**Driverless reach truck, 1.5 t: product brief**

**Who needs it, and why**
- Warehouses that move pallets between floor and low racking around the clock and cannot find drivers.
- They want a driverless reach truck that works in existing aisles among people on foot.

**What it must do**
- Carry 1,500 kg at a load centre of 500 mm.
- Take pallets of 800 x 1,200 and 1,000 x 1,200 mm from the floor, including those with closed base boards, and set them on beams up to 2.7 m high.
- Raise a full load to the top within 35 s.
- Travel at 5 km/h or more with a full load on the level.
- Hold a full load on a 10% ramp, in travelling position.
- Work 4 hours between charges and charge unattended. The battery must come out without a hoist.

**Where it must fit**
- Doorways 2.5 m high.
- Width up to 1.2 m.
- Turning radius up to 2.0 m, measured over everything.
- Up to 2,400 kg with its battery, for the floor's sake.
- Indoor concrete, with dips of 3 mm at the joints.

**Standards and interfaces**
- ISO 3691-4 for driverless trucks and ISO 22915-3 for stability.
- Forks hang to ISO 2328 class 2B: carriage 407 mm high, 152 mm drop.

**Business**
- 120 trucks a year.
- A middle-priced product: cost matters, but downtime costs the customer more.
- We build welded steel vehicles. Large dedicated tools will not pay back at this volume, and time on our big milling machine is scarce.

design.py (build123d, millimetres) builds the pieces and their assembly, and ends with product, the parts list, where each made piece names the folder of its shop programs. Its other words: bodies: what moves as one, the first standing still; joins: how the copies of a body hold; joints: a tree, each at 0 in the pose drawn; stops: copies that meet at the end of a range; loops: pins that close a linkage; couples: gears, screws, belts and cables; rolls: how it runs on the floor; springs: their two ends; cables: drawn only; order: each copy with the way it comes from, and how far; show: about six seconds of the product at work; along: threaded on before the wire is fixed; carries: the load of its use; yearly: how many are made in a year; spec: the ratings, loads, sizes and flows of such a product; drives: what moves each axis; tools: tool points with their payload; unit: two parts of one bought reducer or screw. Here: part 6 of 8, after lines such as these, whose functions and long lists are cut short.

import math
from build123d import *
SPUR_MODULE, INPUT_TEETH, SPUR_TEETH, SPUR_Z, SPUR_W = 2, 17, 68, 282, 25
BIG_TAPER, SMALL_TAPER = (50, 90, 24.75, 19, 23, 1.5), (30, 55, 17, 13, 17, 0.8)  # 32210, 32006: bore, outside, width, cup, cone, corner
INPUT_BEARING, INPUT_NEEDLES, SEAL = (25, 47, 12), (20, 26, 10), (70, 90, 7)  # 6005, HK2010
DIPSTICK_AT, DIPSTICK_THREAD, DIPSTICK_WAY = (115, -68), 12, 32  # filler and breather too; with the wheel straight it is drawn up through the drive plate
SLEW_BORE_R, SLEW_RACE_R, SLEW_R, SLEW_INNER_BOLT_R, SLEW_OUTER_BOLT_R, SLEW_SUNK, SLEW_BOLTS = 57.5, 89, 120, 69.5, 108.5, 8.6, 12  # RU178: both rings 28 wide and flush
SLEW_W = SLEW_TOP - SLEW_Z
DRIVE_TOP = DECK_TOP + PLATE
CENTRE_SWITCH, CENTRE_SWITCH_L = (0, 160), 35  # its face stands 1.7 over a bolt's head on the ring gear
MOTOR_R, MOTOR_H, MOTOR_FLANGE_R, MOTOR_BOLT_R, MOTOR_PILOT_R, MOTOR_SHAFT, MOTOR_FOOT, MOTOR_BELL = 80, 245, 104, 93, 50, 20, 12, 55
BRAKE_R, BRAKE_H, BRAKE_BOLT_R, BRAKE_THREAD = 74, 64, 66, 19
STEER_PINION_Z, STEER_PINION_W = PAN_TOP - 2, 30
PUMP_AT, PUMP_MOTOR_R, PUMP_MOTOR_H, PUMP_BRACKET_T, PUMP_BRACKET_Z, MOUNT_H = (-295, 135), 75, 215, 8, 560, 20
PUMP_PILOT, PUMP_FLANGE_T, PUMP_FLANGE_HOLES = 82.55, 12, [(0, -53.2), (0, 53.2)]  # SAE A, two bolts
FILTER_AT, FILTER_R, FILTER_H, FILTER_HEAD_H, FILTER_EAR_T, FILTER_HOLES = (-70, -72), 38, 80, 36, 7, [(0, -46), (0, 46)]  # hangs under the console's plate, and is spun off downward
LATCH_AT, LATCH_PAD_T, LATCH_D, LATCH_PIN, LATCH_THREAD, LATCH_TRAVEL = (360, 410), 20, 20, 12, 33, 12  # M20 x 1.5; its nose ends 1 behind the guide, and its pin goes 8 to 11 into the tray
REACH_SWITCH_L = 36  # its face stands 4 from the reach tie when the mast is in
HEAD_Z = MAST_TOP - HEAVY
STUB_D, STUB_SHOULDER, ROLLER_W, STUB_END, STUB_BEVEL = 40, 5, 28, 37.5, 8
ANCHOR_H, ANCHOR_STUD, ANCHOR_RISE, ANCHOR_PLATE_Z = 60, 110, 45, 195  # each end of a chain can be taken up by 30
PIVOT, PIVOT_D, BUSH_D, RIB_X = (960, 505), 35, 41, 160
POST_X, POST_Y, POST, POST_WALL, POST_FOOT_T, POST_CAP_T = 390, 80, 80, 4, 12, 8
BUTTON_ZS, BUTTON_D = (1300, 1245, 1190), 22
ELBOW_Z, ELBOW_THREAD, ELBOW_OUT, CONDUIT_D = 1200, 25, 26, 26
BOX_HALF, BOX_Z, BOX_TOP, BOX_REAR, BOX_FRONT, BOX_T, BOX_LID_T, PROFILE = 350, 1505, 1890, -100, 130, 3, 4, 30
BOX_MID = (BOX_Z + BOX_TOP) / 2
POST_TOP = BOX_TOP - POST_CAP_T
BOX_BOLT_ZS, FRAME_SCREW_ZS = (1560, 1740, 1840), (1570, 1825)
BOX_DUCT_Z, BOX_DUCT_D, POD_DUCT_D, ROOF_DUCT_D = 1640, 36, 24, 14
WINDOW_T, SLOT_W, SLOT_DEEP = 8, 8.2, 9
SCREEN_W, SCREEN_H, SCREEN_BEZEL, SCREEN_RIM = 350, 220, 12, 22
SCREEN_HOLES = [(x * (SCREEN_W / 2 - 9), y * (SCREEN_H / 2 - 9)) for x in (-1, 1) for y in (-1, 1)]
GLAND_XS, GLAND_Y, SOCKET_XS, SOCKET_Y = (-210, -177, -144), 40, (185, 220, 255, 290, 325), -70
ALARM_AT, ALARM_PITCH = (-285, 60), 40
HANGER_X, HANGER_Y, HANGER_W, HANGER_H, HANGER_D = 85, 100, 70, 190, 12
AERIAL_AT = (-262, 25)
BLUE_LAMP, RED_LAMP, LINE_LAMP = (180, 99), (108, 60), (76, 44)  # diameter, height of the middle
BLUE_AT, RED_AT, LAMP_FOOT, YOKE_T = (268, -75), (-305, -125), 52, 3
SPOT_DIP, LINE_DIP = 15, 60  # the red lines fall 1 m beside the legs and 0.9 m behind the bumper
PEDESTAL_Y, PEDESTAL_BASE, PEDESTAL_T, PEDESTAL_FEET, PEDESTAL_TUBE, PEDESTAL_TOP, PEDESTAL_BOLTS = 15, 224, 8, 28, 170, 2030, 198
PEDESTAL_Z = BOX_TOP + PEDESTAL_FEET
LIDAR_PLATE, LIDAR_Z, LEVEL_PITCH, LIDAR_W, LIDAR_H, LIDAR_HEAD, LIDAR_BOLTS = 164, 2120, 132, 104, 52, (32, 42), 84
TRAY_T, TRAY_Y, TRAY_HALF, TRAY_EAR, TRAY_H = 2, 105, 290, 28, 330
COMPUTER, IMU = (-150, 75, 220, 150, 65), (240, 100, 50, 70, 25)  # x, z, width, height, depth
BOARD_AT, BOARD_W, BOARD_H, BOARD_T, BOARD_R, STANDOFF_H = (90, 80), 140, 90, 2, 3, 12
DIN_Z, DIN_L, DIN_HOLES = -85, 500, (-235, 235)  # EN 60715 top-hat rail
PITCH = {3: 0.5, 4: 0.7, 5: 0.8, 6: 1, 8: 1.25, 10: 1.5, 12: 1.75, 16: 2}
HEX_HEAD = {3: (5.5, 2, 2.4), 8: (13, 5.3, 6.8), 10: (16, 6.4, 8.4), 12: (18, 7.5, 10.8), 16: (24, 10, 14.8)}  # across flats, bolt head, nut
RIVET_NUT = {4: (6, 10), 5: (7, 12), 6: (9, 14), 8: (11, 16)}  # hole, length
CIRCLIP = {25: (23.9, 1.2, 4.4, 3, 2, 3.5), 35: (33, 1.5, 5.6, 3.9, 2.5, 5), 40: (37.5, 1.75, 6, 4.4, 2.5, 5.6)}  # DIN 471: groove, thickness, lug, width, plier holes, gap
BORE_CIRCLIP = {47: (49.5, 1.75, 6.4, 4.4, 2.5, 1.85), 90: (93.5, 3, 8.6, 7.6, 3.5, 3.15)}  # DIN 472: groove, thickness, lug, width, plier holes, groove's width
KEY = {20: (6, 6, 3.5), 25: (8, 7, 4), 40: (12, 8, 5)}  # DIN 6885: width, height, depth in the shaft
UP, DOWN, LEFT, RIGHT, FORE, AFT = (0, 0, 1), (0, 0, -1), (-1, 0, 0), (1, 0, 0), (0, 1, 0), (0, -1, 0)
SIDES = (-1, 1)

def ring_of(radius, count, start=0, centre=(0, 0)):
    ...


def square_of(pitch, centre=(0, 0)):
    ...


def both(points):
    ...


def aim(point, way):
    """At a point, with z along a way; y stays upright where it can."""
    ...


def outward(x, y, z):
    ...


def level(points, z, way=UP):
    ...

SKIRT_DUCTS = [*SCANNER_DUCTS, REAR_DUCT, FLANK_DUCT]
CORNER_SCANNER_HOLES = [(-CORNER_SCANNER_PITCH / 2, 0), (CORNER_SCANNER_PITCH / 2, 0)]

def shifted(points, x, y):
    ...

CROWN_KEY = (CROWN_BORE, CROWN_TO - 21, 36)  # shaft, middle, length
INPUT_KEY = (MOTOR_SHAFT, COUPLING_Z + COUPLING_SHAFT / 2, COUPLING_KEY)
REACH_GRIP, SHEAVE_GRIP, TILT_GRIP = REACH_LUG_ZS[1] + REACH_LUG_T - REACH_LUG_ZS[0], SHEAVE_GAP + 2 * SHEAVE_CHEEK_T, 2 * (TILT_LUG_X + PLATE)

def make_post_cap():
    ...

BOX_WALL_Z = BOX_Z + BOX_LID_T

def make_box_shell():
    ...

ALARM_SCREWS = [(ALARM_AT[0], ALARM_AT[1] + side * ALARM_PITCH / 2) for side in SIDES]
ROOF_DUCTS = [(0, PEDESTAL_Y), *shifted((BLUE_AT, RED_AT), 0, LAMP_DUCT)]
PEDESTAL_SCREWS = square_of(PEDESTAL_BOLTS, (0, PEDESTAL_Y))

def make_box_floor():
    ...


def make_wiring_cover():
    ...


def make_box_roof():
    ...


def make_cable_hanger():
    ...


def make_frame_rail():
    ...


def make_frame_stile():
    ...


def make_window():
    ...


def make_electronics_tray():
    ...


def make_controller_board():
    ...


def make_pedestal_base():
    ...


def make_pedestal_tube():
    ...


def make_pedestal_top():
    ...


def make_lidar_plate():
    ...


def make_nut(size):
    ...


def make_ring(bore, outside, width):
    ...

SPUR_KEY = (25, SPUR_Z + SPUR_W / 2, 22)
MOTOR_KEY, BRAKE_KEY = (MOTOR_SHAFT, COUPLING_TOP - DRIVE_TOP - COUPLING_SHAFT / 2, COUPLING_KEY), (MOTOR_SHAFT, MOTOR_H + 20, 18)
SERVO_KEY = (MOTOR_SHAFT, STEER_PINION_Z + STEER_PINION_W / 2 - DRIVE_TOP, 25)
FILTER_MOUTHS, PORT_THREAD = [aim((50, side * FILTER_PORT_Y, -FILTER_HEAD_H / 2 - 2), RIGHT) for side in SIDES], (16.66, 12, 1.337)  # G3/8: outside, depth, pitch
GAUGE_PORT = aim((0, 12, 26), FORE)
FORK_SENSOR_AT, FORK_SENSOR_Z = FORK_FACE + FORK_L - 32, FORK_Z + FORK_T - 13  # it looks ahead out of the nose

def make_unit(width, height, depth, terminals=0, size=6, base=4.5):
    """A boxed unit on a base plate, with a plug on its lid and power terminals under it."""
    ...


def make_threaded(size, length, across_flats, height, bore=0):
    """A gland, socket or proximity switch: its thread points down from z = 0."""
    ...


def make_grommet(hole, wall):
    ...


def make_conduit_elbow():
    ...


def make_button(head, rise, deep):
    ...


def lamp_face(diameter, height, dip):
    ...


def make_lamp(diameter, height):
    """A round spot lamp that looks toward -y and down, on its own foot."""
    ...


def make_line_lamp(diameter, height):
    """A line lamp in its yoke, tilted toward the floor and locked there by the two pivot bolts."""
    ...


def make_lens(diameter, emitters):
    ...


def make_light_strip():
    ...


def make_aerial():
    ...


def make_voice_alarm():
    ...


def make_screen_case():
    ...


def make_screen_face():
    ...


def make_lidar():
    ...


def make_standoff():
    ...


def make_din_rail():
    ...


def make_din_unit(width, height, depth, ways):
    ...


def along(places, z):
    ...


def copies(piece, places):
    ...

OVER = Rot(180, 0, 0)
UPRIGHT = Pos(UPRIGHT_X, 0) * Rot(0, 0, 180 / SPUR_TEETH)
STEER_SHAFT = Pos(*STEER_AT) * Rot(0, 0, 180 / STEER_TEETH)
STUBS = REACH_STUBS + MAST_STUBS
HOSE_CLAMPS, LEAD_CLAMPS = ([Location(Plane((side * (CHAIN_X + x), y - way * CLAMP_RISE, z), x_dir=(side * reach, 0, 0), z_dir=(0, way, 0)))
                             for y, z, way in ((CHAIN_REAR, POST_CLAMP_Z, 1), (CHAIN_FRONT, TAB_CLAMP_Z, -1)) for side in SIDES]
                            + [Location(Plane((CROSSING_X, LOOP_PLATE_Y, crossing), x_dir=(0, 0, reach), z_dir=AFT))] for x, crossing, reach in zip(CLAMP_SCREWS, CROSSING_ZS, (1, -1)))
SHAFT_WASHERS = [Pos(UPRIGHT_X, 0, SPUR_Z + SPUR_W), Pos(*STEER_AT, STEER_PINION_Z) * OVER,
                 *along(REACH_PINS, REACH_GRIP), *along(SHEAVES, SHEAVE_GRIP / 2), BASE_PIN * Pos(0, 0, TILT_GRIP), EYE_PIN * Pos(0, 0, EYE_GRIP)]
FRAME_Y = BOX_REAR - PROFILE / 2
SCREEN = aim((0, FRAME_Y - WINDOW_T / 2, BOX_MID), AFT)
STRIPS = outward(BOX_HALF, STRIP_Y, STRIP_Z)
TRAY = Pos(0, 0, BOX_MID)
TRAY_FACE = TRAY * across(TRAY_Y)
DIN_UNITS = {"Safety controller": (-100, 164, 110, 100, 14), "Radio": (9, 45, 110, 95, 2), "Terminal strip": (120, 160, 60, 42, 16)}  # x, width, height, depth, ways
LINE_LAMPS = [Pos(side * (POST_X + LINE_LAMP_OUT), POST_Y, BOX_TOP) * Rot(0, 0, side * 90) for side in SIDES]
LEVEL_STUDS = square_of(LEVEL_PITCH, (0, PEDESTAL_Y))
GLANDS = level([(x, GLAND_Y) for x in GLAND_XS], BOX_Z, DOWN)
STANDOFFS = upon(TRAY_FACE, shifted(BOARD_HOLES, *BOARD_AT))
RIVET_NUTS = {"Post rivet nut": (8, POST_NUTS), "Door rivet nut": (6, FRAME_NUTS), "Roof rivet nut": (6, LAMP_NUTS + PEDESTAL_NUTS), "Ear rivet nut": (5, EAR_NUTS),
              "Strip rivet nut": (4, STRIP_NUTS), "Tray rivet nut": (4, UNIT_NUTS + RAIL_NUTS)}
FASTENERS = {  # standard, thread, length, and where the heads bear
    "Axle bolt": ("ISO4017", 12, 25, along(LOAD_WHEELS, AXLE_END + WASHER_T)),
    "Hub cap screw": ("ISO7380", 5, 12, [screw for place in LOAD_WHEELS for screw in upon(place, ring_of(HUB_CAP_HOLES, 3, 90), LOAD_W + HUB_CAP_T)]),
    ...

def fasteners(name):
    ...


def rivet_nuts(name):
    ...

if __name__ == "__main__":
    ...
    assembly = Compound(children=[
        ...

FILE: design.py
        *copies(make_post_cap(), [Pos(side * POST_X, POST_Y, POST_TOP) * Rot(0, 0, side * 90) for side in SIDES]),  # Post cap
        *copies(make_button(26, 14, 36), [aim((POST_X, POST_Y - POST / 2, z), AFT) for z in BUTTON_ZS]),  # Push button
        aim((-POST_X - POST / 2, POST_Y, ELBOW_Z), LEFT) * make_conduit_elbow(),  # Conduit elbow-1
        make_box_shell(),  # Box shell-1
        Pos(0, 0, BOX_Z) * make_box_floor(),  # Box floor-1
        Pos(0, 0, BOX_WALL_Z) * make_wiring_cover(),  # Wiring cover-1
        Pos(0, 0, BOX_TOP - BOX_LID_T) * make_box_roof(),  # Box roof-1
        *copies(make_grommet(BOX_DUCT_D, BOX_T + POST_WALL), outward(BOX_HALF - BOX_T, POST_Y, BOX_DUCT_Z)),  # Post grommet
        *copies(make_grommet(ROOF_DUCT_D, BOX_LID_T), level(ROOF_DUCTS, BOX_TOP - BOX_LID_T)),  # Roof grommet
        aim((HANGER_X, HANGER_Y, BOX_Z), AFT) * make_cable_hanger(),  # Cable hanger-1
        *copies(make_frame_rail(), [aim((0, FRAME_Y, z), RIGHT) for z in (BOX_Z + PROFILE / 2, BOX_TOP - PROFILE / 2)]),  # Frame rail
        *copies(make_frame_stile(), level(both([(BOX_HALF - PROFILE / 2, FRAME_Y)]), BOX_MID)),  # Frame stile
        SCREEN * Pos(0, 0, -WINDOW_T) * make_window(),  # Window-1
        SCREEN * make_screen_case(),  # Touchscreen-1
        SCREEN * Pos(0, 0, SCREEN_BEZEL - 2) * make_screen_face(),  # Touchscreen face-1
        *copies(make_light_strip(), STRIPS),  # Light strip
        *copies(make_threaded(20, 9, 24, 28, 12), GLANDS),  # Gland
        *copies(make_threaded(16, 12, 20, 24), level([(x, SOCKET_Y) for x in SOCKET_XS], BOX_Z, DOWN)),  # Socket
        aim((*ALARM_AT, BOX_Z), DOWN) * make_voice_alarm(),  # Voice alarm-1
        TRAY * make_electronics_tray(),  # Electronics tray-1
        TRAY_FACE * Pos(*COMPUTER[:2]) * make_unit(*COMPUTER[2:], size=4, base=4),  # Computer-1
        TRAY_FACE * Pos(*IMU[:2]) * make_unit(*IMU[2:], size=4, base=4),  # Inertial sensor-1
        *copies(make_standoff(), STANDOFFS),  # Standoff
        *copies(make_nut(3), [place * OVER for place in along(STANDOFFS, -TRAY_T)]),  # Standoff nut
        *rivet_nuts("Post rivet nut"),  # Post rivet nut
        *rivet_nuts("Door rivet nut"),  # Door rivet nut
        *rivet_nuts("Roof rivet nut"),  # Roof rivet nut
        *rivet_nuts("Ear rivet nut"),  # Ear rivet nut
        *rivet_nuts("Strip rivet nut"),  # Strip rivet nut
        *rivet_nuts("Tray rivet nut"),  # Tray rivet nut
        TRAY_FACE * Pos(*BOARD_AT, STANDOFF_H) * make_controller_board(),  # Controller board-1
        TRAY_FACE * Pos(0, DIN_Z) * make_din_rail(),  # DIN rail-1
        TRAY_FACE * Pos(DIN_UNITS["Safety controller"][0], DIN_Z) * make_din_unit(*DIN_UNITS["Safety controller"][1:]),  # Safety controller-1
        TRAY_FACE * Pos(DIN_UNITS["Radio"][0], DIN_Z) * make_din_unit(*DIN_UNITS["Radio"][1:]),  # Radio-1
        TRAY_FACE * Pos(DIN_UNITS["Terminal strip"][0], DIN_Z) * make_din_unit(*DIN_UNITS["Terminal strip"][1:]),  # Terminal strip-1
        Pos(*AERIAL_AT, BOX_TOP) * make_aerial(),  # Aerial-1
        Pos(*BLUE_AT, BOX_TOP) * make_lamp(*BLUE_LAMP),  # Blue lamp-1
        Pos(*BLUE_AT, BOX_TOP) * lamp_face(*BLUE_LAMP, SPOT_DIP) * make_lens(BLUE_LAMP[0], 2),  # Blue lens-1
        Pos(*RED_AT, BOX_TOP) * make_line_lamp(*RED_LAMP),  # Red lamp-1
        Pos(*RED_AT, BOX_TOP) * lamp_face(*RED_LAMP, LINE_DIP) * make_lens(RED_LAMP[0], 3),  # Red lens-1
        *copies(make_line_lamp(*LINE_LAMP), LINE_LAMPS),  # Line lamp
        *copies(make_lens(LINE_LAMP[0], 3), [place * lamp_face(*LINE_LAMP, LINE_DIP) for place in LINE_LAMPS]),  # Line lens
        *copies(make_ring(6.4, 16, PEDESTAL_FEET), level(PEDESTAL_SCREWS, BOX_TOP)),  # Pedestal spacer
        Pos(0, PEDESTAL_Y, PEDESTAL_Z) * make_pedestal_base(),  # Pedestal base-1
        Pos(0, PEDESTAL_Y, PEDESTAL_Z + PEDESTAL_T) * make_pedestal_tube(),  # Pedestal tube-1
        Pos(0, PEDESTAL_Y, PEDESTAL_TOP - PEDESTAL_T) * make_pedestal_top(),  # Pedestal top-1
        *copies(make_nut(10), [place for z in (PEDESTAL_TOP, LIDAR_Z - PEDESTAL_T - HEX_HEAD[10][2], LIDAR_Z) for place in level(LEVEL_STUDS, z)]),  # Levelling nut
        Pos(0, PEDESTAL_Y, LIDAR_Z - PEDESTAL_T) * make_lidar_plate(),  # Lidar plate-1
        Pos(0, PEDESTAL_Y, LIDAR_Z) * make_lidar(),  # Lidar-1

        *fasteners("Axle bolt"),  # Axle bolt
        *fasteners("Hub cap screw"),  # Hub cap screw
        *fasteners("Castor bolt"),  # Castor bolt
        *fasteners("Stop bolt"),  # Stop bolt
        *fasteners("Spring post bolt"),  # Spring post bolt
        *fasteners("Ballast bolt"),  # Ballast bolt
        *fasteners("Weight bolt"),  # Weight bolt
        *fasteners("Weight cap bolt"),  # Weight cap bolt
        *fasteners("Pillar stud"),  # Pillar stud
        *fasteners("Bumper bolt"),  # Bumper bolt
        *fasteners("Scanner screw"),  # Scanner screw
        *fasteners("Side scanner screw"),  # Side scanner screw
        *fasteners("Charger screw"),  # Charger screw
        *fasteners("Gate screw"),  # Gate screw
        *fasteners("Oval plate screw"),  # Oval plate screw
        *fasteners("Lid screw"),  # Lid screw
        *fasteners("Wheel bolt"),  # Wheel bolt
        *fasteners("Shaft bolt"),  # Shaft bolt
        *fasteners("Cover screw"),  # Cover screw
        *fasteners("Oil plug"),  # Oil plug
        *fasteners("Crown bolt"),  # Crown bolt
        *fasteners("Centre mark"),  # Centre mark
        *fasteners("Retainer screw"),  # Retainer screw
        *fasteners("Ring gear screw"),  # Ring gear screw
        *fasteners("Slew inner screw"),  # Slew inner screw
        *fasteners("Slew outer screw"),  # Slew outer screw
        *fasteners("Motor screw"),  # Motor screw
        *fasteners("Brake screw"),  # Brake screw
        *fasteners("Servo screw"),  # Servo screw
        *fasteners("Drive plate bolt"),  # Drive plate bolt
        *fasteners("Pump bracket bolt"),  # Pump bracket bolt
        *fasteners("Pump flange screw"),  # Pump flange screw
        *fasteners("Pump screw"),  # Pump screw
        *fasteners("Strap screw"),  # Strap screw
        *fasteners("Cap unit screw"),  # Cap unit screw
        *fasteners("Heat plate screw"),  # Heat plate screw
        *fasteners("Controller screw"),  # Controller screw
        *fasteners("Charge contactor screw"),  # Charge contactor screw
        *fasteners("Precharge screw"),  # Precharge screw
        *fasteners("Filter screw"),  # Filter screw
        *fasteners("Stud block screw"),  # Stud block screw
        *fasteners("Connector screw"),  # Connector screw
        *fasteners("Loop end screw"),  # Loop end screw
        *fasteners("Horn screw"),  # Horn screw
        *fasteners("Reach encoder screw"),  # Reach encoder screw
        *fasteners("Lift encoder screw"),  # Lift encoder screw
        *fasteners("Lift switch screw"),  # Lift switch screw
        *fasteners("Lane scanner screw"),  # Lane scanner screw
        *fasteners("Rear scanner screw"),  # Rear scanner screw
        *fasteners("Plug screw"),  # Plug screw
        *fasteners("Ram cap screw"),  # Ram cap screw
        *fasteners("Keeper bolt"),  # Keeper bolt
        *fasteners("Clamp screw"),  # Clamp screw
        *fasteners("Station screw"),  # Station screw
        *fasteners("Pallet switch screw"),  # Pallet switch screw
        *fasteners("Tilt sensor screw"),  # Tilt sensor screw
        *fasteners("Ram bolt"),  # Ram bolt
        *fasteners("Backrest bolt"),  # Backrest bolt
        *fasteners("Fork sensor screw"),  # Fork sensor screw
        *fasteners("Pillar screw"),  # Pillar screw
        *fasteners("Console screw"),  # Console screw
        *fasteners("Post bolt"),  # Post bolt
        *fasteners("Box bolt"),  # Box bolt
        *fasteners("Frame corner screw"),  # Frame corner screw
        *fasteners("Frame screw"),  # Frame screw
        *fasteners("Screen screw"),  # Screen screw
        *fasteners("Strip screw"),  # Strip screw
        *fasteners("Tray screw"),  # Tray screw
        *fasteners("Tray unit screw"),  # Tray unit screw
        *fasteners("Rail screw"),  # Rail screw
        *fasteners("Board screw"),  # Board screw
        *fasteners("Alarm screw"),  # Alarm screw
        *fasteners("Wiring cover screw"),  # Wiring cover screw
        *fasteners("Lamp screw"),  # Lamp screw
        *fasteners("Line lamp screw"),  # Line lamp screw
        *fasteners("Pedestal screw"),  # Pedestal screw
        *fasteners("Levelling stud"),  # Levelling stud
        *fasteners("Lidar screw"),  # Lidar screw
    ])


# ================================================================ product
def each(name, *numbers):
    """The copies of a piece: each("Pin", 4) gives the first four, each("Pin", 3, 4) the third and fourth."""
    first, last = numbers if len(numbers) == 2 else (1, numbers[0] if numbers else len(FASTENERS[name][3]))
    return [f"{name}-{k}" for k in range(first, last + 1)]


def one(*names):
    return [f"{name}-1" for name in names]


def two(*names):
    return [copy for name in names for copy in each(name, 2)]


def made(material, finish, *names):
    return {name: {"folder": name.lower().replace(" ", "_"), "material": material, "finish": finish} for name in names}


def bought(description, material, **parts):
    """A unit as sold; each of its parts has a finish, its grams and perhaps its threads."""
    return {name.replace("_", " "): {"bought": description, "material": material, "finish": part[0], "grams": part[1], **({"threads": part[2]} if len(part) > 2 else {})} for name, part in parts.items()}


def threads(size, length, places, male=False, pitch=None):
    """Threads that run from each place against its z."""
    return [{"male": male, "d": size, "pitch": pitch or PITCH[size], "from": tuple(p.position), "to": tuple((p * Pos(0, 0, -length)).position)} for p in places]


def stud(size, length, pitch):
    return threads(size, length, [Location()], True, pitch)


def joined(how, first, *others):
    return [[first, other, how] for other in others]


def paired(how, firsts, seconds):
    return [[first, second, how] for first, second in zip(firsts, seconds)]


def way_of(place):
    return tuple(round(v, 4) for v in place.z_axis.direction)


def hinge(name, on, place, **more):
    return {"name": name, "type": "hinge", "on": on, "moves": name, "at": tuple(place.position), "axis": way_of(place), **more}


def slide(name, on, at, axis, low, high):
    return {"name": name, "type": "slide", "on": on, "moves": name, "at": at, "axis": axis, "range": [low, high]}


def put(names, way=None, travel=60):
    return {"put": [names] if isinstance(names, str) else names, **({"from": way, "travel": travel} if way else {})}


def route(names, *moves):
    return {"put": [names] if isinstance(names, str) else names, "path": list(moves)}


def sideways(name, travel=60, first=1, inward=False):
    """The left copy from the left and the right one from the right, or both from the middle."""
    return [put(f"{name}-{first + k}", (-side if inward else side, 0, 0), travel) for k, side in enumerate(SIDES)]


def tighten(name, *numbers):
    """Drives a set of screws, those that point the same way in one step."""
    _, _, length, places = FASTENERS[name]
    steps = {}
    for copy in each(name, *numbers):
        steps.setdefault(way_of(places[int(copy.rpartition("-")[2]) - 1]), []).append(copy)
    return [put(screws, way, length + 5) for way, screws in steps.items()]


def group(name, *steps):
    return {"group": name, "steps": list(steps)}


def set_of(name):
    return each(name, len(RIVET_NUTS[name][1]))


def end_plate(number):
    return [f"Shaft washer-{number}", f"Shaft bolt-{number}"]


def fit_end_plate(number):
    return [put(f"Shaft washer-{number}", way_of(SHAFT_WASHERS[number - 1]), 20), *tighten("Shaft bolt", number, number)]


def clamps(*numbers):
    """The hose's and the leads' clamp at each of these places, with their screws."""
    return [copy for n in numbers for copy in (f"Hose clamp-{n}", f"Lead clamp-{n}", f"Clamp screw-{n}", f"Clamp screw-{n + len(HOSE_CLAMPS)}")]


def fit_clamps(*numbers):
    way = way_of(HOSE_CLAMPS[numbers[0] - 1])
    return [put([copy for copy in clamps(*numbers) if ("screw" in copy) == screws], way, 40) for screws in (False, True)]


ROLLERS = [("Reach roller", k + 1, "reach") for k in range(4)] + [("Mast roller", k + 1, "lift" if k < 4 else "carriage") for k in range(8)]


def roller_copies(first, last):
    """What stands still on the stubs from first to last."""
    return [copy for k in range(first, last + 1) for copy in (f"Roller stub-{k}", f"Wear plug-{k}", f"Plug screw-{k}", f"Roller circlip-{k}", "{} inner-{}".format(*ROLLERS[k - 1]))]


def weld_stubs(*numbers):
    return [put(f"Roller stub-{k}", way_of(STUBS[k - 1]), 30) for k in numbers]


def fit_rollers(first, last, out):
    """out: the way that is open between the two sides, for the plugs' screws."""
    return [step for k in range(first, last + 1) for way in [way_of(STUBS[k - 1])]
            for step in (put(["{} inner-{}".format(*ROLLERS[k - 1]), "{}-{}".format(*ROLLERS[k - 1])], way, 40), put(f"Roller circlip-{k}", way, 12), put(f"Wear plug-{k}", way, 20),
                         route(f"Plug screw-{k}", tuple(Vector(way) * -110), tuple(Vector(out) * 200)))]


def fit_load_wheel(n, out):
    inside = tuple(-v for v in out)
    near, far = ([f"Wheel bearing inner-{k}", f"Wheel bearing outer-{k}"] for k in (2 * n - 1, 2 * n))
    return [group(f"load wheel {n}", put(f"Wheel hub-{n}"), put(f"Load tyre-{n}", out, 100), put(near, inside, 50), put(f"Wheel spacer-{n}", out, 70), put(far, out, 50)),
            put(f"@load wheel {n}", out, 120), put(f"Axle washer-{n}", out, 30), *tighten("Axle bolt", n, n), put(f"Hub cap-{n}", out, 20), *tighten("Hub cap screw", 3 * n - 2, 3 * n)]


def fit_sheave(n, out):
    inside = tuple(-v for v in out)
    return [group(f"sheave {n}", put(f"Sheave-{n}"), put([f"Sheave bearing inner-{n}", f"Sheave bearing outer-{n}"], out, 60), put(f"Sheave spacer-{2 * n - 1}", inside, 30), put(f"Sheave spacer-{2 * n}", out, 30)),
            put(f"@sheave {n}", FORE, 220), put(f"Sheave pin-{n}", inside, SHEAVE_GRIP + 8), *fit_end_plate(4 + n),
            put(f"Chain keeper-{n}", FORE, 80), *tighten("Keeper bolt", n, n), put(f"Keeper nut-{n}", out, 22)]


def fit_castor(n, out):
    inside = tuple(-v for v in out)
    return [group(f"castor arm {n}", put(f"Castor arm-{n}"), put(f"Castor boss-{n}", FORE, 30), put(f"Castor bush-{2 * n - 1}", inside, 20), put(f"Castor bush-{2 * n}", out, 20)),
            put(f"Spring post-{n}", DOWN, 200), put(f"Castor spring-{n}", DOWN, 200), put(f"@castor arm {n}", DOWN, 150), put(f"Castor pivot screw-{n}", inside, 130),
            put(f"Axle washer-{n + 2}", DOWN, 30), *tighten("Spring post bolt", n, n), put(f"Castor shim-{n}", DOWN, 200), put([f"Castor plate-{n}", f"Castor fork-{n}", f"Castor wheel-{n}"], DOWN, 120)]


def fit_anchor(n):
    return [group(f"chain anchor {n}", put(f"Chain anchor-{n}"), put(f"Anchor nut-{8 + n}", DOWN, 90)), put(f"@chain anchor {n}", UP, 75),
            put(f"Anchor nut-{2 * n - 1}", DOWN, 50), put(f"Anchor nut-{2 * n}", DOWN, 35)]


STEEL, BLACK, BRIGHT = "structural steel S355", "black paint", "ground steel"
PIECES = {
    **made(STEEL, BLACK, "Bulkhead", "Skirt", "Deck", "Cheek", "Shelf", "Battery floor", "Left leg", "Right leg", "Stub axle",
           "Castor arm", "Castor boss", "Inner castor lug", "Outer castor lug", "Bed rail", "Battery keeper", "Battery guide", "Latch pad", "Scanner shelf", "Loop plate", "Clamp post", "Clamp tab", "Ram cap",
           "Reach stop", "Reach anchor", "Apron", "Bumper lug", "Drive plate", "Reach side", "Mast foot", "Mast sill", "Reach tie", "Reach lug",
           "Outer rail", "Outer tie", "Tie rib", "Inner rail", "Inner tie", "Mast head", "Head rib", "Head gusset", "Sheave cheek", "Carriage side", "Carriage bridge", "Anchor plate", "Carriage lug", "Fork plate", "Fork bar", "Fork rib", "Fork lug",
           "Backrest tab", "Console plate", "Left post", "Right post", "Post foot", "Post cap", "Pedestal base", "Pedestal tube", "Pedestal top", "Lidar plate", "Roller stub"),
    **made("mild steel S235", BLACK, "Front wall", "Battery gate", "Battery lid", "Leg cover", "Leg tail", "Fender", "Hub cap", "Pump bracket", "Tank strap", "Corner weight", "Weight cap", "Ballast",
           "Bumper", "Backrest", "Backrest bar", "Backrest rod", "Cable hanger", "Box shell", "Box floor", "Box roof", "Wiring cover"),
    **made(STEEL, "zinc steel", "Oval plate", "Castor shim", "Axle washer", "Shaft washer", "Crown washer", "Bearing retainer"),
    **made("free-cutting steel 11SMnPb30", "zinc steel", "Pillar", "Wheel spacer", "Sheave spacer", "Spring post"),
    **made("spring steel", "blackened steel", "Castor spring"),
    **made("galvanised steel DX51D", "zinc steel", "Electronics tray"),
    **made("steel C45", "blackened steel", "Sheave", "Cone spacer"),
    **made("alloy steel 42CrMo4", "blackened steel", "Wheel shaft", "Ring gear", "Reach pin", "Sheave pin", "Tilt pin", "Eye pin", "Pivot shaft"),  # quenched and tempered
    **made("case-hardening steel 16MnCr5", BRIGHT, "Input pinion", "Spur gear", "Steering pinion"),
    **made("cast iron", BLACK, "Gear case", "Case cover", "Wheel hub"),
    **made("aluminium 6061-T6", "aluminium", "Heat plate"),
    **made("aluminium 6063-T6", "aluminium", "Frame rail", "Frame stile"),
    **made("phosphor bronze", "bronze", "Pivot bush", "Wear plug"),
    **made("acrylic", "clear", "Window"),
    **made("ABS", "black plastic", "Console", "Pod"),
    **made("HDPE", "dark grey plastic", "Tank"),
    **made("FR4", "green plastic", "Controller board"),
    **{name: {"bought": f"{standard} M{size}x{length}"} for name, (standard, size, length, _) in FASTENERS.items()},
    "Anchor nut": {"bought": "ISO4032 M16"}, "Tee nut": {"bought": "ISO4032 M16"}, "Levelling nut": {"bought": "ISO4032 M10"}, "Keeper nut": {"bought": "ISO4032 M10"},
    "Standoff nut": {"bought": "ISO4032 M3"}, "Dowel": {"bought": "ISO2338 8x30"},
    **{name: {"bought": f"shaft circlip DIN 471 {shaft} x {CIRCLIP[shaft][1]}, groove {CIRCLIP[shaft][0]} x {CIRCLIP[shaft][1] + 0.1:.3g}", "material": "spring steel", "finish": "blackened steel", "flexible": True}
       for name, shaft in (("Input circlip", INPUT_BEARING[0]), ("Roller circlip", STUB_D), ("Pivot circlip", PIVOT_D))},
    **{name: {"bought": f"bore circlip DIN 472 {bore} x {BORE_CIRCLIP[bore][1]}, groove {BORE_CIRCLIP[bore][0]} x {BORE_CIRCLIP[bore][5]}", "material": "spring steel", "finish": "blackened steel", "flexible": True}
       for name, bore in (("Cup circlip", BIG_TAPER[1]), ("Seat circlip", INPUT_BEARING[1]))},
    **{name: {"bought": f"parallel key DIN 6885 A {KEY[shaft][0]} x {KEY[shaft][1]} x {length}", "material": "steel C45", "finish": BRIGHT}
       for name, (shaft, _, length) in (("Crown key", CROWN_KEY), ("Spur key", SPUR_KEY), ("Input key", INPUT_KEY), ("Motor key", MOTOR_KEY), ("Brake key", BRAKE_KEY), ("Steering key", SERVO_KEY))},
    **bought("polyurethane tread 230 x 85 for a hub of 180, 1800 kg", "polyurethane", Load_tyre=("#3a352e plastic", 1700)),
    **bought("sealed ball bearing 6209-2RS, 45 x 85 x 19", "bearing steel", Wheel_bearing_inner=(BRIGHT, 190), Wheel_bearing_outer=(BRIGHT, 230)),
    **bought("sealed ball bearing 6005-2RS C3, 25 x 47 x 12", "bearing steel", Input_bearing_inner=(BRIGHT, 35), Input_bearing_outer=(BRIGHT, 45)),
    **bought("drawn cup needle bearing HK2010, 20 x 26 x 10", "bearing steel", Needle_bearing=(BRIGHT, 12)),
    **bought("hub of a short jaw coupling, size 24, 55 x 54, bore 20 with keyway", "steel", Coupling_hub=("blackened steel", 370)),
    **bought("spider of a jaw coupling, size 24, 98 Shore A, 60 N m, takes 0.2 of offset", "TPU", Coupling_spider=("red rubber", 15)),
    **bought("hardened dowel pin 16 m6 x 35, steel, ISO 8734", "hardened steel, 60 HRC", Steering_stop=(BRIGHT, 55)),
    **bought("breather plug M12 with dipstick and sealing face", "brass", Dipstick=("brass", 42, stud(DIPSTICK_THREAD, 12, PITCH[DIPSTICK_THREAD]))),
    **bought("sealed double-row ball bearing 3305-2RS, 25 x 62 x 25.4", "bearing steel", Sheave_bearing_inner=(BRIGHT, 150), Sheave_bearing_outer=(BRIGHT, 200)),
    **bought("mast roller bearing 40 x 109.6 x 28, full complement, 45 kN", "bearing steel", Reach_roller_inner=(BRIGHT, 380), Reach_roller=(BRIGHT, 1250)),
    **bought("mast roller bearing 40 x 89.6 x 28, full complement, 36 kN", "bearing steel", Mast_roller_inner=(BRIGHT, 380), Mast_roller=(BRIGHT, 620)),
    **bought("taper roller bearing 32210, 50 x 90 x 24.75", "bearing steel", Large_cup=(BRIGHT, 201), Large_cone=(BRIGHT, 409)),
    **bought("taper roller bearing 32006, 30 x 55 x 17", "bearing steel", Small_cup=(BRIGHT, 60), Small_cone=(BRIGHT, 110)),
    **bought("bolted crossed roller bearing 115 x 240 x 28, static 135 kN", "bearing steel", Slew_outer=(BRIGHT, 3971),
             Slew_inner=(BRIGHT, 2829, threads(8, SLEW_W, level(ring_of(SLEW_INNER_BOLT_R, SLEW_BOLTS), SLEW_W)))),
    **bought("rotary shaft seal 70 x 90 x 7, type A", "rubber NBR", Shaft_seal=("black rubber", 32)),
    **bought("heavy swivel castor, top plate 135 x 110, 125 x 50 polyurethane, 500 kg", "steel", Castor_plate=("zinc steel", 900), Castor_fork=("zinc steel", 1300), Castor_wheel=("#b5803c plastic", 1700)),
    **bought("flanged composite bush 20 x 23 x 16.5, flange 30", "mild steel strip with sintered bronze and PTFE lining", Castor_bush=("tin-plated steel", 16)),
    **bought("shoulder screw 20 x 100, M16, ISO 7379, 12.9", "alloy steel 12.9", Castor_pivot_screw=("blackened steel", 346, threads(16, 17.2, [Pos(0, 0, -4.8)], True))),
    **bought("conveyor roller 40 x 241 on ball bearings, axle 12, 160 kg", "steel", Bed_axle=("zinc steel", 240), Bed_roller=("zinc steel", 480)),
    **bought("index plunger M20x1.5, pin 12, travel 12, with rest position", "steel", Battery_latch=("zinc steel", 70, stud(LATCH_D, LATCH_THREAD, 1.5)), Latch_plunger=("black plastic", 75)),
    **bought("self-adhesive rubber buffer 150 x 40 x 6", "rubber NBR", Gate_buffer=("black rubber", 45)),
    **bought("end bracket with strain relief for an energy chain 90 x 20, R 63", "PA6", Loop_end=("black plastic", 110)),
    **bought("spacer sleeve 10.5 x 16 x 62", "steel", Chain_keeper=("zinc steel", 56)),
    **bought("slit block clamp for a 10 mm hose", "PA6", Hose_clamp=("black plastic", 20)),
    **bought("slit block clamp for three 4 mm leads", "PA6", Lead_clamp=("black plastic", 24)),
    **bought("pallet-in-place switch with sprung paddle, travel 12, two contacts, 24 V", "steel and PBT", Pallet_switch=("black plastic", 160), Pallet_paddle=("black paint", 190)),
    **bought("dished drive wheel 230 x 75, polyurethane on iron, five holes, 1400 kg", "cast iron and polyurethane", Drive_rim=(BLACK, 6300), Drive_tyre=("#b5703c plastic", 1300)),
    **bought("spiral bevel reducer set 7:40, module 3, hardened and lapped", "steel", Crown_wheel=(BRIGHT, 1600), Bevel_pinion=(BRIGHT, 750, threads(8, 18, [Pos(0, 0, SPUR_Z + SPUR_W - 0.5)]))),
    **bought("AC traction motor 24 V 1.5 kW 2900 rpm with two-channel encoder bearing", "steel, copper and aluminium", Traction_motor=(BLACK, 15000), Traction_rotor=(BRIGHT, 8000),
             Traction_motor_bell=("dark grey paint", 1800, threads(6, BRAKE_THREAD, level(ring_of(BRAKE_BOLT_R, 3, 90), MOTOR_H)))),
    **bought("spring-applied brake 23 N m, 24 V 40 W, bore 20, 148 x 64, flange", "steel", Brake=("dark grey paint", 4800), Brake_disc=("black linings", 380)),
    **bought("servo motor 24 V 400 W with two-channel absolute encoder and planetary gearbox 40:1", "steel and aluminium", Steering_motor=(BLACK, 6500),
             Steering_output=(BRIGHT, 700, threads(8, 16, level([(0, 0)], STEER_PINION_Z - DRIVE_TOP + 0.5, DOWN)))),

    **bought("inductive proximity sensor M12, range 4, 24 V", "brass", Centre_switch=("nickel", 40, stud(12, CENTRE_SWITCH_L, 1))),
    **bought("inductive safety sensor M18, range 8, 24 V, two outputs", "brass", Reach_switch=("nickel", 70, stud(18, REACH_SWITCH_L, 1))),
    **bought("inductive safety sensor 24 V, block form, range 15, two outputs", "PBT", Lift_switch=("black plastic", 110)),
    **bought("two-channel safety draw-wire encoder 2 m with extension wire, CANopen Safety, PL d, 24 V", "aluminium", Wire_encoder=("dark grey paint", 600)),
    **bought("AC pump motor 24 V 3 kW with encoder bearing, SAE A face", "steel, copper and aluminium", Pump_motor=(BLACK, 17000, threads(10, 16, level(PUMP_FLANGE_HOLES, 0, DOWN))), Pump_motor_bell=("dark grey paint", 1600)),
    **bought("gear pump 5 cm3, 180 bar, SAE A flange, splined shaft", "aluminium", Gear_pump=("aluminium", 2400)),
    **bought("rubber mount 30 x 20, M8 stud and thread", "rubber NR", Rubber_mount=("black rubber", 35, stud(8, 12, 1.25) + threads(8, 12, [Pos(0, 0, MOUNT_H)]))),
    **bought("tank-top fitting with suction and return pipes and rubber sleeve", "aluminium", Tank_fitting=("aluminium", 450)),
    **bought("in-line filter head G3/8 with bypass, spigot 3/4-16", "aluminium", Filter_head=("aluminium", 350, threads(19, 14, [Pos(0, 0, -FILTER_HEAD_H)], True, 1.588)
             + threads(*PORT_THREAD[:2], FILTER_MOUTHS, pitch=PORT_THREAD[2]))),
    **bought("spin-on return filter 76 x 80, 25 micron, 3/4-16", "steel", Return_filter=(BLACK, 330, threads(19, 18, [Location()], pitch=1.588))),
    **bought("breather filler cap with strainer and rubber sleeve", "PA6", Filler_cap=("red plastic", 60)),
    **bought("proportional valve block, six coils 24 V: lift and lower 2/2, reach and tilt 4/3, all springing shut, with relief and check valves, and a seated counterbalance valve in the tilt line, set to 180 bar", "steel", Valve_block=("zinc steel", 8100)),
    **bought("hydraulic cylinder 40/25 x 610, eye ends for 20 mm pins, 180 bar", "steel", Reach_barrel=(BLACK, 5200), Reach_rod=("chrome", 3300)),
    **bought("hydraulic cylinder 80/45 x 20, eye ends for 30 mm pins, 180 bar", "steel", Tilt_barrel=(BLACK, 4800), Tilt_rod=("chrome", 3900)),
    **bought("hydraulic lift cylinder 45 x 1500, single-acting, with hose-burst valve, 180 bar", "steel", Ram_barrel=(BLACK, 9800), Ram_rod=("chrome", 21700, threads(16, 32, [Pos(0, 0, HEAD_Z)]))),
    **bought("hydraulic bulkhead tee G3/8 with flow limiter and gauge port, M16 stem", "steel", Lift_tee=("zinc steel", 260, stud(16, 45, 2) + threads(10, 10, [GAUGE_PORT], pitch=1))),
    **bought("two-channel safety pressure sensor 250 bar, PL d, M10 x 1, 24 V", "stainless steel", Pressure_sensor=("stainless steel", 45, stud(10, 8, 1))),
    **bought("inclination sensor 15 degrees, to 0.05 degree, 24 V, CANopen", "aluminium", Tilt_sensor=("black plastic", 110)),
    **bought("anchor bolt M16 for leaf chain LH1044", "alloy steel", Chain_anchor=("blackened steel", 480, stud(16, ANCHOR_STUD, 2))),
    **bought("sensor fork ISO 2328 2B, 100 x 40 x 1070, forged, with nose pocket, cable groove and sprung latch pin", "alloy steel", Fork=("dark grey paint", 46000, threads(4, 6, [Pos(0, FORK_SENSOR_AT - 20, FORK_SENSOR_Z)])), Fork_latch=("zinc steel", 80)),
    **bought("fork-tip light sensor 24 V", "zinc", Fork_sensor=("black plastic", 40)),
    **bought("traction battery 24 V 270 Ah, twelve lead cells in a steel tray", "lead and steel", Battery=(BLACK, 230000)),
    **bought("battery connector DIN 43589, 320 A, both halves", "PA6 and copper", Battery_plug=("black plastic", 330), Battery_socket=("black plastic", 380)),
    **bought("battery isolator switch 24 V 350 A", "PC", Battery_isolator=("#a3281c plastic", 550)),
    **bought("AC motor controller 24 V 275 A, CANopen", "aluminium and PC", Pump_controller=("black plastic", 1700)),
    **bought("AC motor controller 24 V 200 A with brake output and safe torque off, CANopen", "aluminium and PC", Traction_controller=("black plastic", 1700)),
    **bought("steering servo controller 24 V 70 A, CANopen", "aluminium and PC", Steering_controller=("black plastic", 1100)),
    **bought("valve and sensor controller 24 V, twelve outputs of 3 A, separate valve supply, CANopen", "PC", Valve_controller=("black plastic", 600)),
    **bought("main contactor 24 V 350 A with mirror contact", "copper and PBT", Contactor=("black plastic", 850)),
    **bought("fuse 300 A in its holder", "copper and PBT", Fuse=("black plastic", 200)),
    **bought("fuses 80 A and 10 A in a holder with one feed", "copper and PBT", Branch_fuse=("black plastic", 140)),
    **bought("fuse 125 A in its holder", "copper and PBT", Charge_fuse=("black plastic", 110)),
    **bought("bus bar 400 A, six studs, on an insulating base", "copper and PBT", Minus_bar=("black plastic", 450)),
    **bought("isolated DC converter 24 V to 24 V 300 W, fused", "aluminium", Converter=("#1c2148 paint", 1300)),
    **bought("charging contactor 24 V 125 A", "copper and PBT", Charge_contactor=("black plastic", 450)),
    **bought("precharge unit 24 V: relay with mirror contact, resistor 10 ohm 50 W, fused key-switch output 10 A", "aluminium and PBT", Precharge_unit=("black plastic", 320)),
    **{name: {"bought": f"rivet nut M{size}, small head", "material": "steel", "finish": "zinc steel", "threads": threads(size, 1.2 * size, [Pos(0, 0, 1.2 * size - RIVET_NUT[size][1])])} for name, (size, _) in RIVET_NUTS.items()},
    **bought("shim ring DIN 988 70 x 90 x 0.5", "steel", Large_shim=(BRIGHT, 10)),
    **bought("shim ring DIN 988 50 x 62 x 0.5", "steel", Cone_shim=(BRIGHT, 4)),
    **bought("shim ring DIN 988 45 x 55 x 0.5", "steel", Small_shim=(BRIGHT, 3)),
    **bought("O-ring 130 x 3", "rubber NBR", Cover_seal=("black rubber", 4)),
    **bought("sealing washer DIN 7603 A 10 x 16 x 1.5", "copper", Plug_washer=("copper", 2)),
    **bought("grease nipple DIN 71412 A, M6", "steel", Grease_nipple=("zinc steel", 3, stud(6, 7, 1))),
    **bought("eye bolt M6", "steel", Wire_eye=("zinc steel", 10, stud(6, 10, 1))),
    **bought("compression sleeve 6.2 x 7.9 x 3", "steel", Isolator_sleeve=("zinc steel", 0.4)),
    **bought("open grommet for an 18 mm hole in 15 mm", "rubber EPDM", Skirt_grommet=("black rubber", 3)),
    **bought("open grommet for a 50 mm hole in 20 mm", "rubber EPDM", Deck_grommet=("black rubber", 11)),
    **bought("open grommet for a 20 mm hole in 20 mm", "rubber EPDM", Foot_grommet=("black rubber", 4)),
    **bought("open grommet for a 40 mm hole in 15 mm", "rubber EPDM", Shelf_grommet=("black rubber", 7)),
    **bought("open grommet for a 48 mm hole in 25 mm", "rubber EPDM", Tie_grommet=("black rubber", 12)),
    **bought("clip-on edge guard for 25 mm, 276 long", "rubber EPDM", Bulkhead_edge_guard=("black rubber", 35)),
    **bought("clip-on edge guard for 10 mm, 276 long", "rubber EPDM", Wall_edge_guard=("black rubber", 25)),
    **bought("disc horn 24 V 30 W", "steel", Horn=("dark grey paint", 300)),
    **bought("charging contact block 24 V 100 A", "PA6 and copper", Charging_block=("#4a3628 plastic", 350), Charging_pad=("copper", 60)),
    **bought("safety laser scanner 270 degrees, 24 V 4 W", "aluminium and PC", Corner_scanner=("#3b2a20 plastic", 300, threads(5, 10, level(CORNER_SCANNER_HOLES, 0, DOWN)))),
    **{name: {"bought": "safety laser scanner 270 degrees, range 5 m, 24 V 4 W", "material": "aluminium and PC", "finish": "black plastic", "grams": 300, "threads": threads(5, 10, level(CORNER_SCANNER_HOLES, 0, DOWN))}
       for name in ("Lane scanner", "Rear scanner", "Well scanner", "Flank scanner")},
    **bought("safety laser scanner 190 degrees with plug box, 24 V 8 W", "aluminium and PC", Side_scanner=("#b8b0b2 plastic", 1300)),
    **bought("signal lamp 22 mm, green LED 24 V", "PC", Ready_lamp=("#2fd08a plastic", 30, stud(BUTTON_D, 14, 1.5))),
    **bought("latching mushroom emergency stop for a 22 mm hole, two NC channels", "PC", Stop_button=("red plastic", 70, stud(BUTTON_D, 14, 1.5))),
    **bought("emergency stop collar 70 mm", "PC", Stop_collar=("yellow plastic", 8)),
    **bought("emergency stop box 68 x 68 with two cable glands, 40 mm head, 2 NC", "PC", Stop_station=("dark grey plastic", 50), Stop_station_lid=("yellow plastic", 35), Stop_station_button=("red plastic", 70)),
    **bought("panel nut M22 x 1.5", "PA6", Panel_nut=("black plastic", 3, threads(BUTTON_D, 6, [Pos(0, 0, 6)], pitch=1.5))),
    **bought("push button 22 mm, 24 V", "stainless steel", Push_button=("stainless steel", 40, stud(BUTTON_D, 14, 1.5))),
    **bought("touchscreen terminal 10 inch with keys, 24 V 12 W", "aluminium and glass", Touchscreen=("aluminium", 2200, threads(4, 8, level(SCREEN_HOLES, 0, DOWN))), Touchscreen_face=("#3a3a48 plastic", 250)),
    **bought("LED light strip, red and amber, 24 V 5 W", "PC", Light_strip=("#ff5a1e plastic", 110)),
    **bought("cable gland M20 x 1.5", "brass", Gland=("brass", 40, stud(20, 9, 1.5))),
    **bought("conduit elbow 90 degrees, swivelling, M25 x 1.5", "PA6", Conduit_elbow=("black plastic", 45, stud(ELBOW_THREAD, 9, 1.5))),
    **bought("open grommet for a 36 mm hole in 7 mm", "rubber EPDM", Post_grommet=("black rubber", 5)),
    **bought("open grommet for a 24 mm hole in 9 mm", "rubber EPDM", Pod_grommet=("black rubber", 3)),
    **bought("sealing grommet for a 14 mm hole in 4 mm", "rubber EPDM", Roof_grommet=("black rubber", 1)),
    **bought("ribbed plug for tube 32 x 3", "TPE", Bumper_plug=("black plastic", 5)),
    **bought("compression sleeve 6.2 x 7.9 x 9", "steel", Pod_sleeve=("zinc steel", 1.3)),
    **bought("M12 service socket with cap, M16 x 1.5", "brass", Socket=("brass", 25, stud(16, 12, 1.5))),
    **bought("voice alarm 24 V 10 W", "ABS", Voice_alarm=("#8d9492 plastic", 450, threads(5, 12, level(shifted(ALARM_SCREWS, -ALARM_AT[0], -ALARM_AT[1]), 0, DOWN)))),
    **bought("navigation computer 24 V 40 W, passively cooled", "aluminium", Computer=("grey paint", 2100)),
    **bought("inertial sensor 24 V, CANopen", "aluminium", Inertial_sensor=("orange paint", 90)),
    **bought("hexagon standoff M3 x 12, male and female", "brass", Standoff=("brass", 3, stud(3, 6, 0.5) + threads(3, 7, [Pos(0, 0, STANDOFF_H)]))),
    **bought("top-hat rail EN 60715 35 x 7.5 x 500", "steel", DIN_rail=("zinc steel", 165)),
    **bought("safety controller 24 V, two channels, with motion monitor, analogue inputs, CANopen Safety and Ethernet, clips on 35 mm rail", "PC", Safety_controller=("yellow plastic", 980)),
    **bought("WLAN client 24 V 6 W, clips on 35 mm rail", "aluminium", Radio=("grey paint", 400)),
    **bought("fused terminal strip, 16 ways, clips on 35 mm rail", "PA6", Terminal_strip=("light grey plastic", 260)),
    **bought("WLAN stub aerial, M16 x 1.5", "ABS", Aerial=("black plastic", 110, stud(16, 12, 1.5))),
    **bought("blue spot lamp, two LEDs, 24 V 20 W", "aluminium and PC", Blue_lamp=("black paint", 1300), Blue_lens=("#2430ff plastic", 70)),
    **bought("red line lamp 108 mm in a tilting yoke, 24 V 12 W", "aluminium and PC", Red_lamp=("black paint", 520), Red_lens=("#ff1430 plastic", 25)),
    **bought("red line lamp 76 mm in a tilting yoke, 24 V 9 W", "aluminium and PC", Line_lamp=("black paint", 260), Line_lens=("#ff1430 plastic", 12)),
    **bought("spacer sleeve 6.4 x 16 x 28", "steel", Pedestal_spacer=("blackened steel", 37)),
    **bought("navigation lidar 360 degrees, 24 V 15 W", "aluminium and PC", Lidar=("#2a2c33 paint", 1400, threads(5, 10, level(square_of(LIDAR_BOLTS), 0, DOWN)))),
}

BODIES = {
    "frame": one("Bulkhead"),
    "steering": one("Gear case", "Case cover", "Shaft seal", "Bearing retainer", "Input bearing outer", "Seat circlip", "Needle bearing", "Ring gear", "Slew outer", "Large shim", "Cover seal", "Centre mark", "Oil plug", "Plug washer", "Dipstick", "Steering stop")
    + two("Large cup", "Cup circlip", "Small cup", "Small shim", "Dowel") + each("Cover screw") + each("Retainer screw") + each("Ring gear screw") + each("Slew outer screw"),
    "traction": one("Wheel shaft", "Drive rim", "Drive tyre", "Cone shim", "Cone spacer", "Crown wheel", "Crown washer", "Crown bolt") + two("Large cone", "Crown key") + each("Wheel bolt"),
    "bevel shaft": one("Bevel pinion", "Spur gear", "Spur key") + two("Small cone") + end_plate(1),
    "rotor": one("Input pinion", "Input bearing inner", "Input circlip", "Input key", "Coupling spider", "Traction rotor", "Motor key", "Brake key", "Brake disc") + two("Coupling hub"),
    "steering pinion": one("Steering pinion", "Steering output", "Steering key") + end_plate(2),
    **{f"castor arm {n}": [f"Castor {name}-{n}" for name in ("arm", "boss", "shim", "plate")] + each("Castor bush", 2 * n - 1, 2 * n) + each("Castor bolt", 4 * n - 3, 4 * n) for n in (1, 2)},
    **{f"bed roller {n}": [f"Bed roller-{n}"] for n in range(1, 7)},
    "battery latch": one("Latch plunger"),
    **{f"castor {n}": [f"Castor fork-{n}"] for n in (1, 2)},
    **{f"castor wheel {n}": [f"Castor wheel-{n}"] for n in (1, 2)},
    **{f"load wheel {n}": [f"Wheel hub-{n}", f"Load tyre-{n}", f"Hub cap-{n}"] + each("Wheel bearing outer", 2 * n - 1, 2 * n) + each("Hub cap screw", 3 * n - 2, 3 * n) for n in (1, 2)},
    "reach": one("Mast foot", "Mast sill", "Reach tie", "Tie rib", "Reach rod", "Lift switch", "Lift tee", "Tee nut") + two("Reach side", "Reach lug", "Outer rail", "Outer tie", "Ram barrel", "Chain anchor") + roller_copies(1, 4)
    + ["Reach pin-2", "Wire encoder-2", "Wire eye-1"] + each("Tie grommet", 4) + end_plate(4) + each("Anchor nut", 4) + each("Lift encoder screw") + each("Lift switch screw") + each("Ram cap", 4) + each("Ram cap screw")
    + one("Scanner shelf", "Lane scanner", "Loop plate", "Pressure sensor") + two("Foot grommet", "Lane scanner screw") + ["Loop end-2"] + each("Loop end screw", 3, 4) + each("Anchor nut", 9, 10)
    + two("Stop station", "Stop station lid", "Stop station button", "Clamp post") + each("Station screw") + clamps(1, 2, 5),
    "lift": one("Mast head", "Head rib") + ["Wire eye-2"] + two("Head gusset", "Inner rail", "Inner tie", "Ram rod", "Ram bolt", "Sheave bearing inner", "Sheave pin", "Chain keeper", "Keeper bolt", "Keeper nut")
    + end_plate(5) + end_plate(6) + each("Sheave cheek", 4) + each("Sheave spacer", 4) + roller_copies(5, 8),
    **{f"sheave {n}": [f"Sheave-{n}", f"Sheave bearing outer-{n}"] for n in (1, 2)},
    "carriage": one("Carriage bridge", "Anchor plate", "Pivot shaft", "Tilt pin") + end_plate(7) + two("Carriage side", "Carriage lug", "Pivot circlip") + roller_copies(9, 12) + each("Chain anchor", 3, 4) + each("Anchor nut", 5, 8) + each("Anchor nut", 11, 12)
    + two("Clamp tab") + clamps(3, 4),
    # The forks are slid sideways by hand and held by their own sprung latches; they stand in their outer notches
    "tilt": one("Fork plate", "Backrest", "Backrest bar") + two("Fork bar", "Fork rib", "Fork lug", "Pivot bush", "Grease nipple", "Fork", "Fork latch", "Fork sensor", "Fork sensor screw")
    + one("Eye pin", "Tilt sensor", "Pallet switch") + each("Tilt sensor screw") + each("Pallet switch screw") + end_plate(8) + each("Backrest rod", 4) + each("Backrest tab", 4) + each("Backrest bolt"),
    "pallet paddle": one("Pallet paddle"),
    "tilt barrel": one("Tilt barrel"),
    "tilt rod": one("Tilt rod"),
    **{f"{name.lower()} {n}": [f"{name}-{n}"] for name, n, _ in ROLLERS},
}

JOINS = [  # the welds are MIG fillets; the stubs are pressed in, welded from behind in their bevels and dressed flush by hand
    *joined("weld", "Bulkhead-1", *one("Skirt", "Deck", "Shelf", "Battery floor", "Left leg", "Right leg"), *two("Cheek", "Inner castor lug", "Outer castor lug")),
    *joined("weld", "Skirt-1", "Deck-1", *two("Reach anchor", "Bumper lug", "Leg cover", "Leg tail")),
    *joined("weld", "Deck-1", *two("Cheek")), *joined("weld", "Shelf-1", *two("Cheek")),
    *joined("weld", "Battery floor-1", *one("Front wall", "Left leg", "Right leg"), *two("Bed rail")), *joined("weld", "Front wall-1", *two("Leg cover"), *one("Battery keeper", "Latch pad")),
    *paired("weld", one("Bulkhead", "Front wall"), two("Battery guide")), *joined("weld", "Outer tie-2", "Tie rib-1", *two("Clamp post")), *joined("weld", "Carriage bridge-1", *two("Clamp tab")),
    *paired("weld", two("Castor arm"), two("Castor boss")), *paired("press", ["Castor boss-1"] * 2 + ["Castor boss-2"] * 2, each("Castor bush", 4)),
    *paired("weld", one("Mast sill", "Front wall", "Skirt"), each("Scanner shelf", 3)), ["Outer tie-1", "Loop plate-1", "weld"], *paired("clamp", each("Ram cap", 4), two("Ram barrel") * 2),
    *[join for n, leg in enumerate(one("Left leg", "Right leg"), 1) for join in joined("weld", leg, f"Leg cover-{n}", f"Fender-{n}", f"Stub axle-{n}") + joined("weld", f"Leg cover-{n}", f"Leg tail-{n}", f"Fender-{n}")],
    ["Bumper-1", "Apron-1", "weld"],
    *[join for n in (1, 2) for join in joined("weld", f"Reach side-{n}", *one("Mast foot", "Mast sill", "Reach tie"), f"Outer rail-{n}", f"Roller stub-{n}", f"Roller stub-{n + 2}")
      + joined("weld", f"Outer rail-{n}", *two("Outer tie")) + joined("weld", f"Head gusset-{n}", *one("Mast head", "Head rib"), f"Inner rail-{n}")
      + joined("weld", f"Inner rail-{n}", "Mast head-1", *two("Inner tie"), f"Roller stub-{n + 4}", f"Roller stub-{n + 6}")
      + joined("weld", f"Carriage side-{n}", *one("Carriage bridge", "Anchor plate"), f"Roller stub-{n + 8}", f"Roller stub-{n + 10}")],
    *joined("weld", "Mast sill-1", "Mast foot-1", *two("Reach lug")), *joined("weld", "Mast head-1", "Head rib-1", *each("Sheave cheek", 4)), *joined("weld", "Carriage bridge-1", *two("Carriage lug")),
    *joined("weld", "Fork plate-1", *two("Fork bar", "Fork rib", "Fork lug")), *joined("weld", "Fork bar-1", *two("Fork rib", "Fork lug")), *joined("weld", "Fork bar-2", *two("Fork rib", "Fork lug")),
    *joined("weld", "Backrest-1", "Backrest bar-1", *each("Backrest rod", 4), *each("Backrest tab", 4)), *joined("weld", "Backrest bar-1", *each("Backrest rod", 4)),
    *[join for n, tube in enumerate(one("Left post", "Right post"), 1) for join in joined("weld", tube, f"Post foot-{n}", f"Post cap-{n}")],
    *joined("weld", "Box shell-1", *one("Box floor", "Box roof")), ["Box floor-1", "Cable hanger-1", "weld"], *joined("weld", "Pedestal tube-1", *one("Pedestal base", "Pedestal top")),
    *paired("glue", two("Wheel hub"), two("Load tyre")),  # a tyre shop casts the tread onto the primed hub
    *paired("press", ["Wheel hub-1"] * 2 + ["Wheel hub-2"] * 2, each("Wheel bearing outer", 4)),
    *joined("press", "Gear case-1", *one("Shaft seal", "Needle bearing"), *two("Large cup", "Small cup", "Dowel")), *paired("press", one("Input pinion", "Traction rotor"), two("Coupling hub")),
    *paired("press", one("Ring gear", "Drive plate", "Drive plate"), each("Steering stop", 3)),
    *joined("press", "Wheel shaft-1", *two("Large cone")), *joined("press", "Bevel pinion-1", *two("Small cone")),
    *joined("press", "Bumper-1", *two("Bumper plug")), ["Input pinion-1", "Input bearing inner-1", "press"],
    *paired("press", each("Roller stub", 12), each("Wear plug", 12)), *paired("press", two("Sheave"), two("Sheave bearing outer")), *paired("press", two("Fork rib"), two("Pivot bush")),
    *joined("snap", "Tank-1", *one("Tank fitting", "Filler cap")), *joined("snap", "DIN rail-1", *one(*DIN_UNITS)),
    *paired("crimp", one("Left post", "Right post") * len(BOX_BOLT_ZS), set_of("Post rivet nut")), *joined("crimp", "Box shell-1", *set_of("Door rivet nut"), *set_of("Strip rivet nut")),
    *joined("crimp", "Box roof-1", *set_of("Roof rivet nut")), *joined("crimp", "Electronics tray-1", *set_of("Ear rivet nut"), *set_of("Tray rivet nut")),
    *joined("press", "Charging block-1", *two("Charging pad")),
    ["Bulkhead-1", "Bulkhead edge guard-1", "clamp"], ["Front wall-1", "Wall edge guard-1", "clamp"],
    *[join for rail in two("Bed rail") for join in paired("rests", each("Bed axle", 6), [rail] * 6)], *paired("glue", two("Battery gate"), two("Gate buffer")),
]

ORDER = [
    put("Bulkhead-1"), put(two("Inner castor lug", "Outer castor lug"), AFT), put("Left leg-1", LEFT, 100), put("Right leg-1", RIGHT, 100), *sideways("Stub axle"),
    group("skirt", put("Skirt-1"), put("Reach anchor-1", UP, 300), put("Reach anchor-2", UP, 250), put(two("Bumper lug"), AFT, 100)), put("@skirt", AFT, 300),
    *sideways("Leg cover", 120), *sideways("Leg tail", 100), *sideways("Fender", 120), put("Deck-1", AFT, 600), *sideways("Cheek"), put("Shelf-1", UP), put("Battery floor-1", UP, 900), put("Front wall-1", UP, 900),
    route("Bed rail-1", (0, 40, 0), (0, 0, 900)), route("Bed rail-2", (0, -40, 0), (0, 0, 900)), put("Latch pad-1", FORE, 80), route("Battery keeper-1", (0, -40, 0), (0, 0, 250)),
    route("Battery guide-1", (0, 40, 0), (0, 0, 800)), route("Battery guide-2", (0, -40, 0), (0, 0, 800)), put("Scanner shelf-2", FORE, 80), put("Scanner shelf-3", RIGHT, 80),
    *[route([f"Bed axle-{n}", f"Bed roller-{n}"], (0, 0, 60), (900, 0, 0)) for n in range(1, 7)], put("Loop end-1", FORE, 80), *tighten("Loop end screw", 2),
    *[route(guard, (0, 0, 12), (0, 60, 0)) for guard in one("Bulkhead edge guard", "Wall edge guard")], put(two("Deck grommet", "Shelf grommet"), UP, 30),
    *[put(f"Skirt grommet-{n}", way_of(duct), 25) for n, duct in enumerate(SKIRT_DUCTS, 1)], put(two("Ballast"), DOWN, 320), *tighten("Ballast bolt"),
    put("Well scanner-1", FORE, 80), put("Flank scanner-1", RIGHT, 80), *tighten("Lane scanner screw", 3, 6),
    *fit_load_wheel(1, LEFT), *fit_load_wheel(2, RIGHT),
    *fit_castor(1, LEFT), *fit_castor(2, RIGHT), *tighten("Castor bolt"),
    put(one("Reach barrel", "Reach rod"), FORE, 1700), route("Reach pin-1", (0, 0, 70), (120, 80, 0)), *fit_end_plate(3),
    put("Wire encoder-1", FORE, 1300), *tighten("Reach encoder screw"), put("Reach switch-1", AFT, 40),
    group("drive unit", put("Gear case-1"), put("Cup circlip-1", LEFT, 60), put("Cup circlip-2", RIGHT, 100), put("Large cup-1", LEFT, 60), put("Large shim-1", RIGHT, 100), put("Large cup-2", RIGHT, 100),
          put("Large cone-1", LEFT, 60), put("Shaft seal-1", LEFT, 30), put("Wheel shaft-1", LEFT, 130), put("Cone shim-1", RIGHT, 110), put("Cone spacer-1", RIGHT, 110), put("Large cone-2", RIGHT, 100),
          route("Crown key-1", (0, 12, 0), (110, 0, 0)), route("Crown key-2", (0, -12, 0), (110, 0, 0)), put("Needle bearing-1", UP, 100), put("Small shim-1", UP, 140), put("Small cup-1", UP, 140),
          group("bevel shaft", put("Bevel pinion-1"), put("Small cone-1", DOWN, 70), put("Small cone-2", UP, 70), put("Spur key-1", way_of(UPRIGHT * Rot(0, 90, 0)), 12)), put("@bevel shaft", UP, 180),
          put("Small cup-2", UP, 100), put("Small shim-2", UP, 80), put("Bearing retainer-1", UP, 80), *tighten("Retainer screw"), put("Spur gear-1", UP), *fit_end_plate(1),
          put("Crown wheel-1", RIGHT, 110), put("Crown washer-1", RIGHT, 40), *tighten("Crown bolt"),
          group("cover", put("Case cover-1"), put("Cover seal-1", LEFT, 15)), put("@cover", RIGHT), *tighten("Cover screw"),
          put("Plug washer-1", RIGHT, 10), *tighten("Oil plug"), put(two("Dowel"), UP, 20),
          group("lid", put("Ring gear-1"), put("Steering stop-1", UP, 30), put(one("Input bearing inner", "Input bearing outer"), UP, 30), put("Seat circlip-1", UP, 20), put("Input pinion-1", DOWN, 60), put("Input circlip-1", UP, 40),
                put("Input key-1", RIGHT, 12), put("Coupling hub-1", UP, 30)), put("@lid", UP, 90), *tighten("Ring gear screw"), *tighten("Centre mark"), put("Coupling spider-1", UP, 30),
          put(one("Slew inner", "Slew outer"), UP), *tighten("Slew outer screw"),
          group("drive plate", put("Drive plate-1"), put(each("Steering stop", 2, 3), DOWN, 30)), put("@drive plate", UP), *tighten("Slew inner screw"), put("Centre switch-1", UP),
          group("motor", put(one("Traction motor", "Traction motor bell", "Traction rotor")), route("Motor key-1", (10, 0, 0), (0, 0, -40)), put("Brake key-1", RIGHT, 12), put("Coupling hub-2", DOWN, 30),
                put(one("Brake", "Brake disc"), UP), *tighten("Brake screw")),
          put("@motor", UP), *tighten("Motor screw"),
          group("servo", put(one("Steering motor", "Steering output")), put("Steering key-1", way_of(STEER_SHAFT * Rot(0, 90, 0)), 12)), put("@servo", UP, 100), *tighten("Servo screw"),
          put("Steering pinion-1", DOWN, 40), *fit_end_plate(2), put(one("Drive rim", "Drive tyre"), LEFT, 100), *tighten("Wheel bolt")),
    route("@drive unit", (0, 0, 290), (0, -20, 0), (0, 0, 100), (0, -700, 0)), route(each("Drive plate bolt"), (0, 0, 380), (0, -500, 0)), put("Dipstick-1", UP, 130),
    route("Pump bracket-1", (0, 0, 300), (0, -500, 0)), *tighten("Pump bracket bolt"), put(each("Rubber mount", 4), UP, 20),
    group("pump", put(one("Pump motor", "Pump motor bell")), put("Gear pump-1", DOWN, 20), *tighten("Pump flange screw")), route("@pump", (0, 0, 130), (0, -500, 0)), route(each("Pump screw"), (0, 0, 240), (0, -500, 0)),
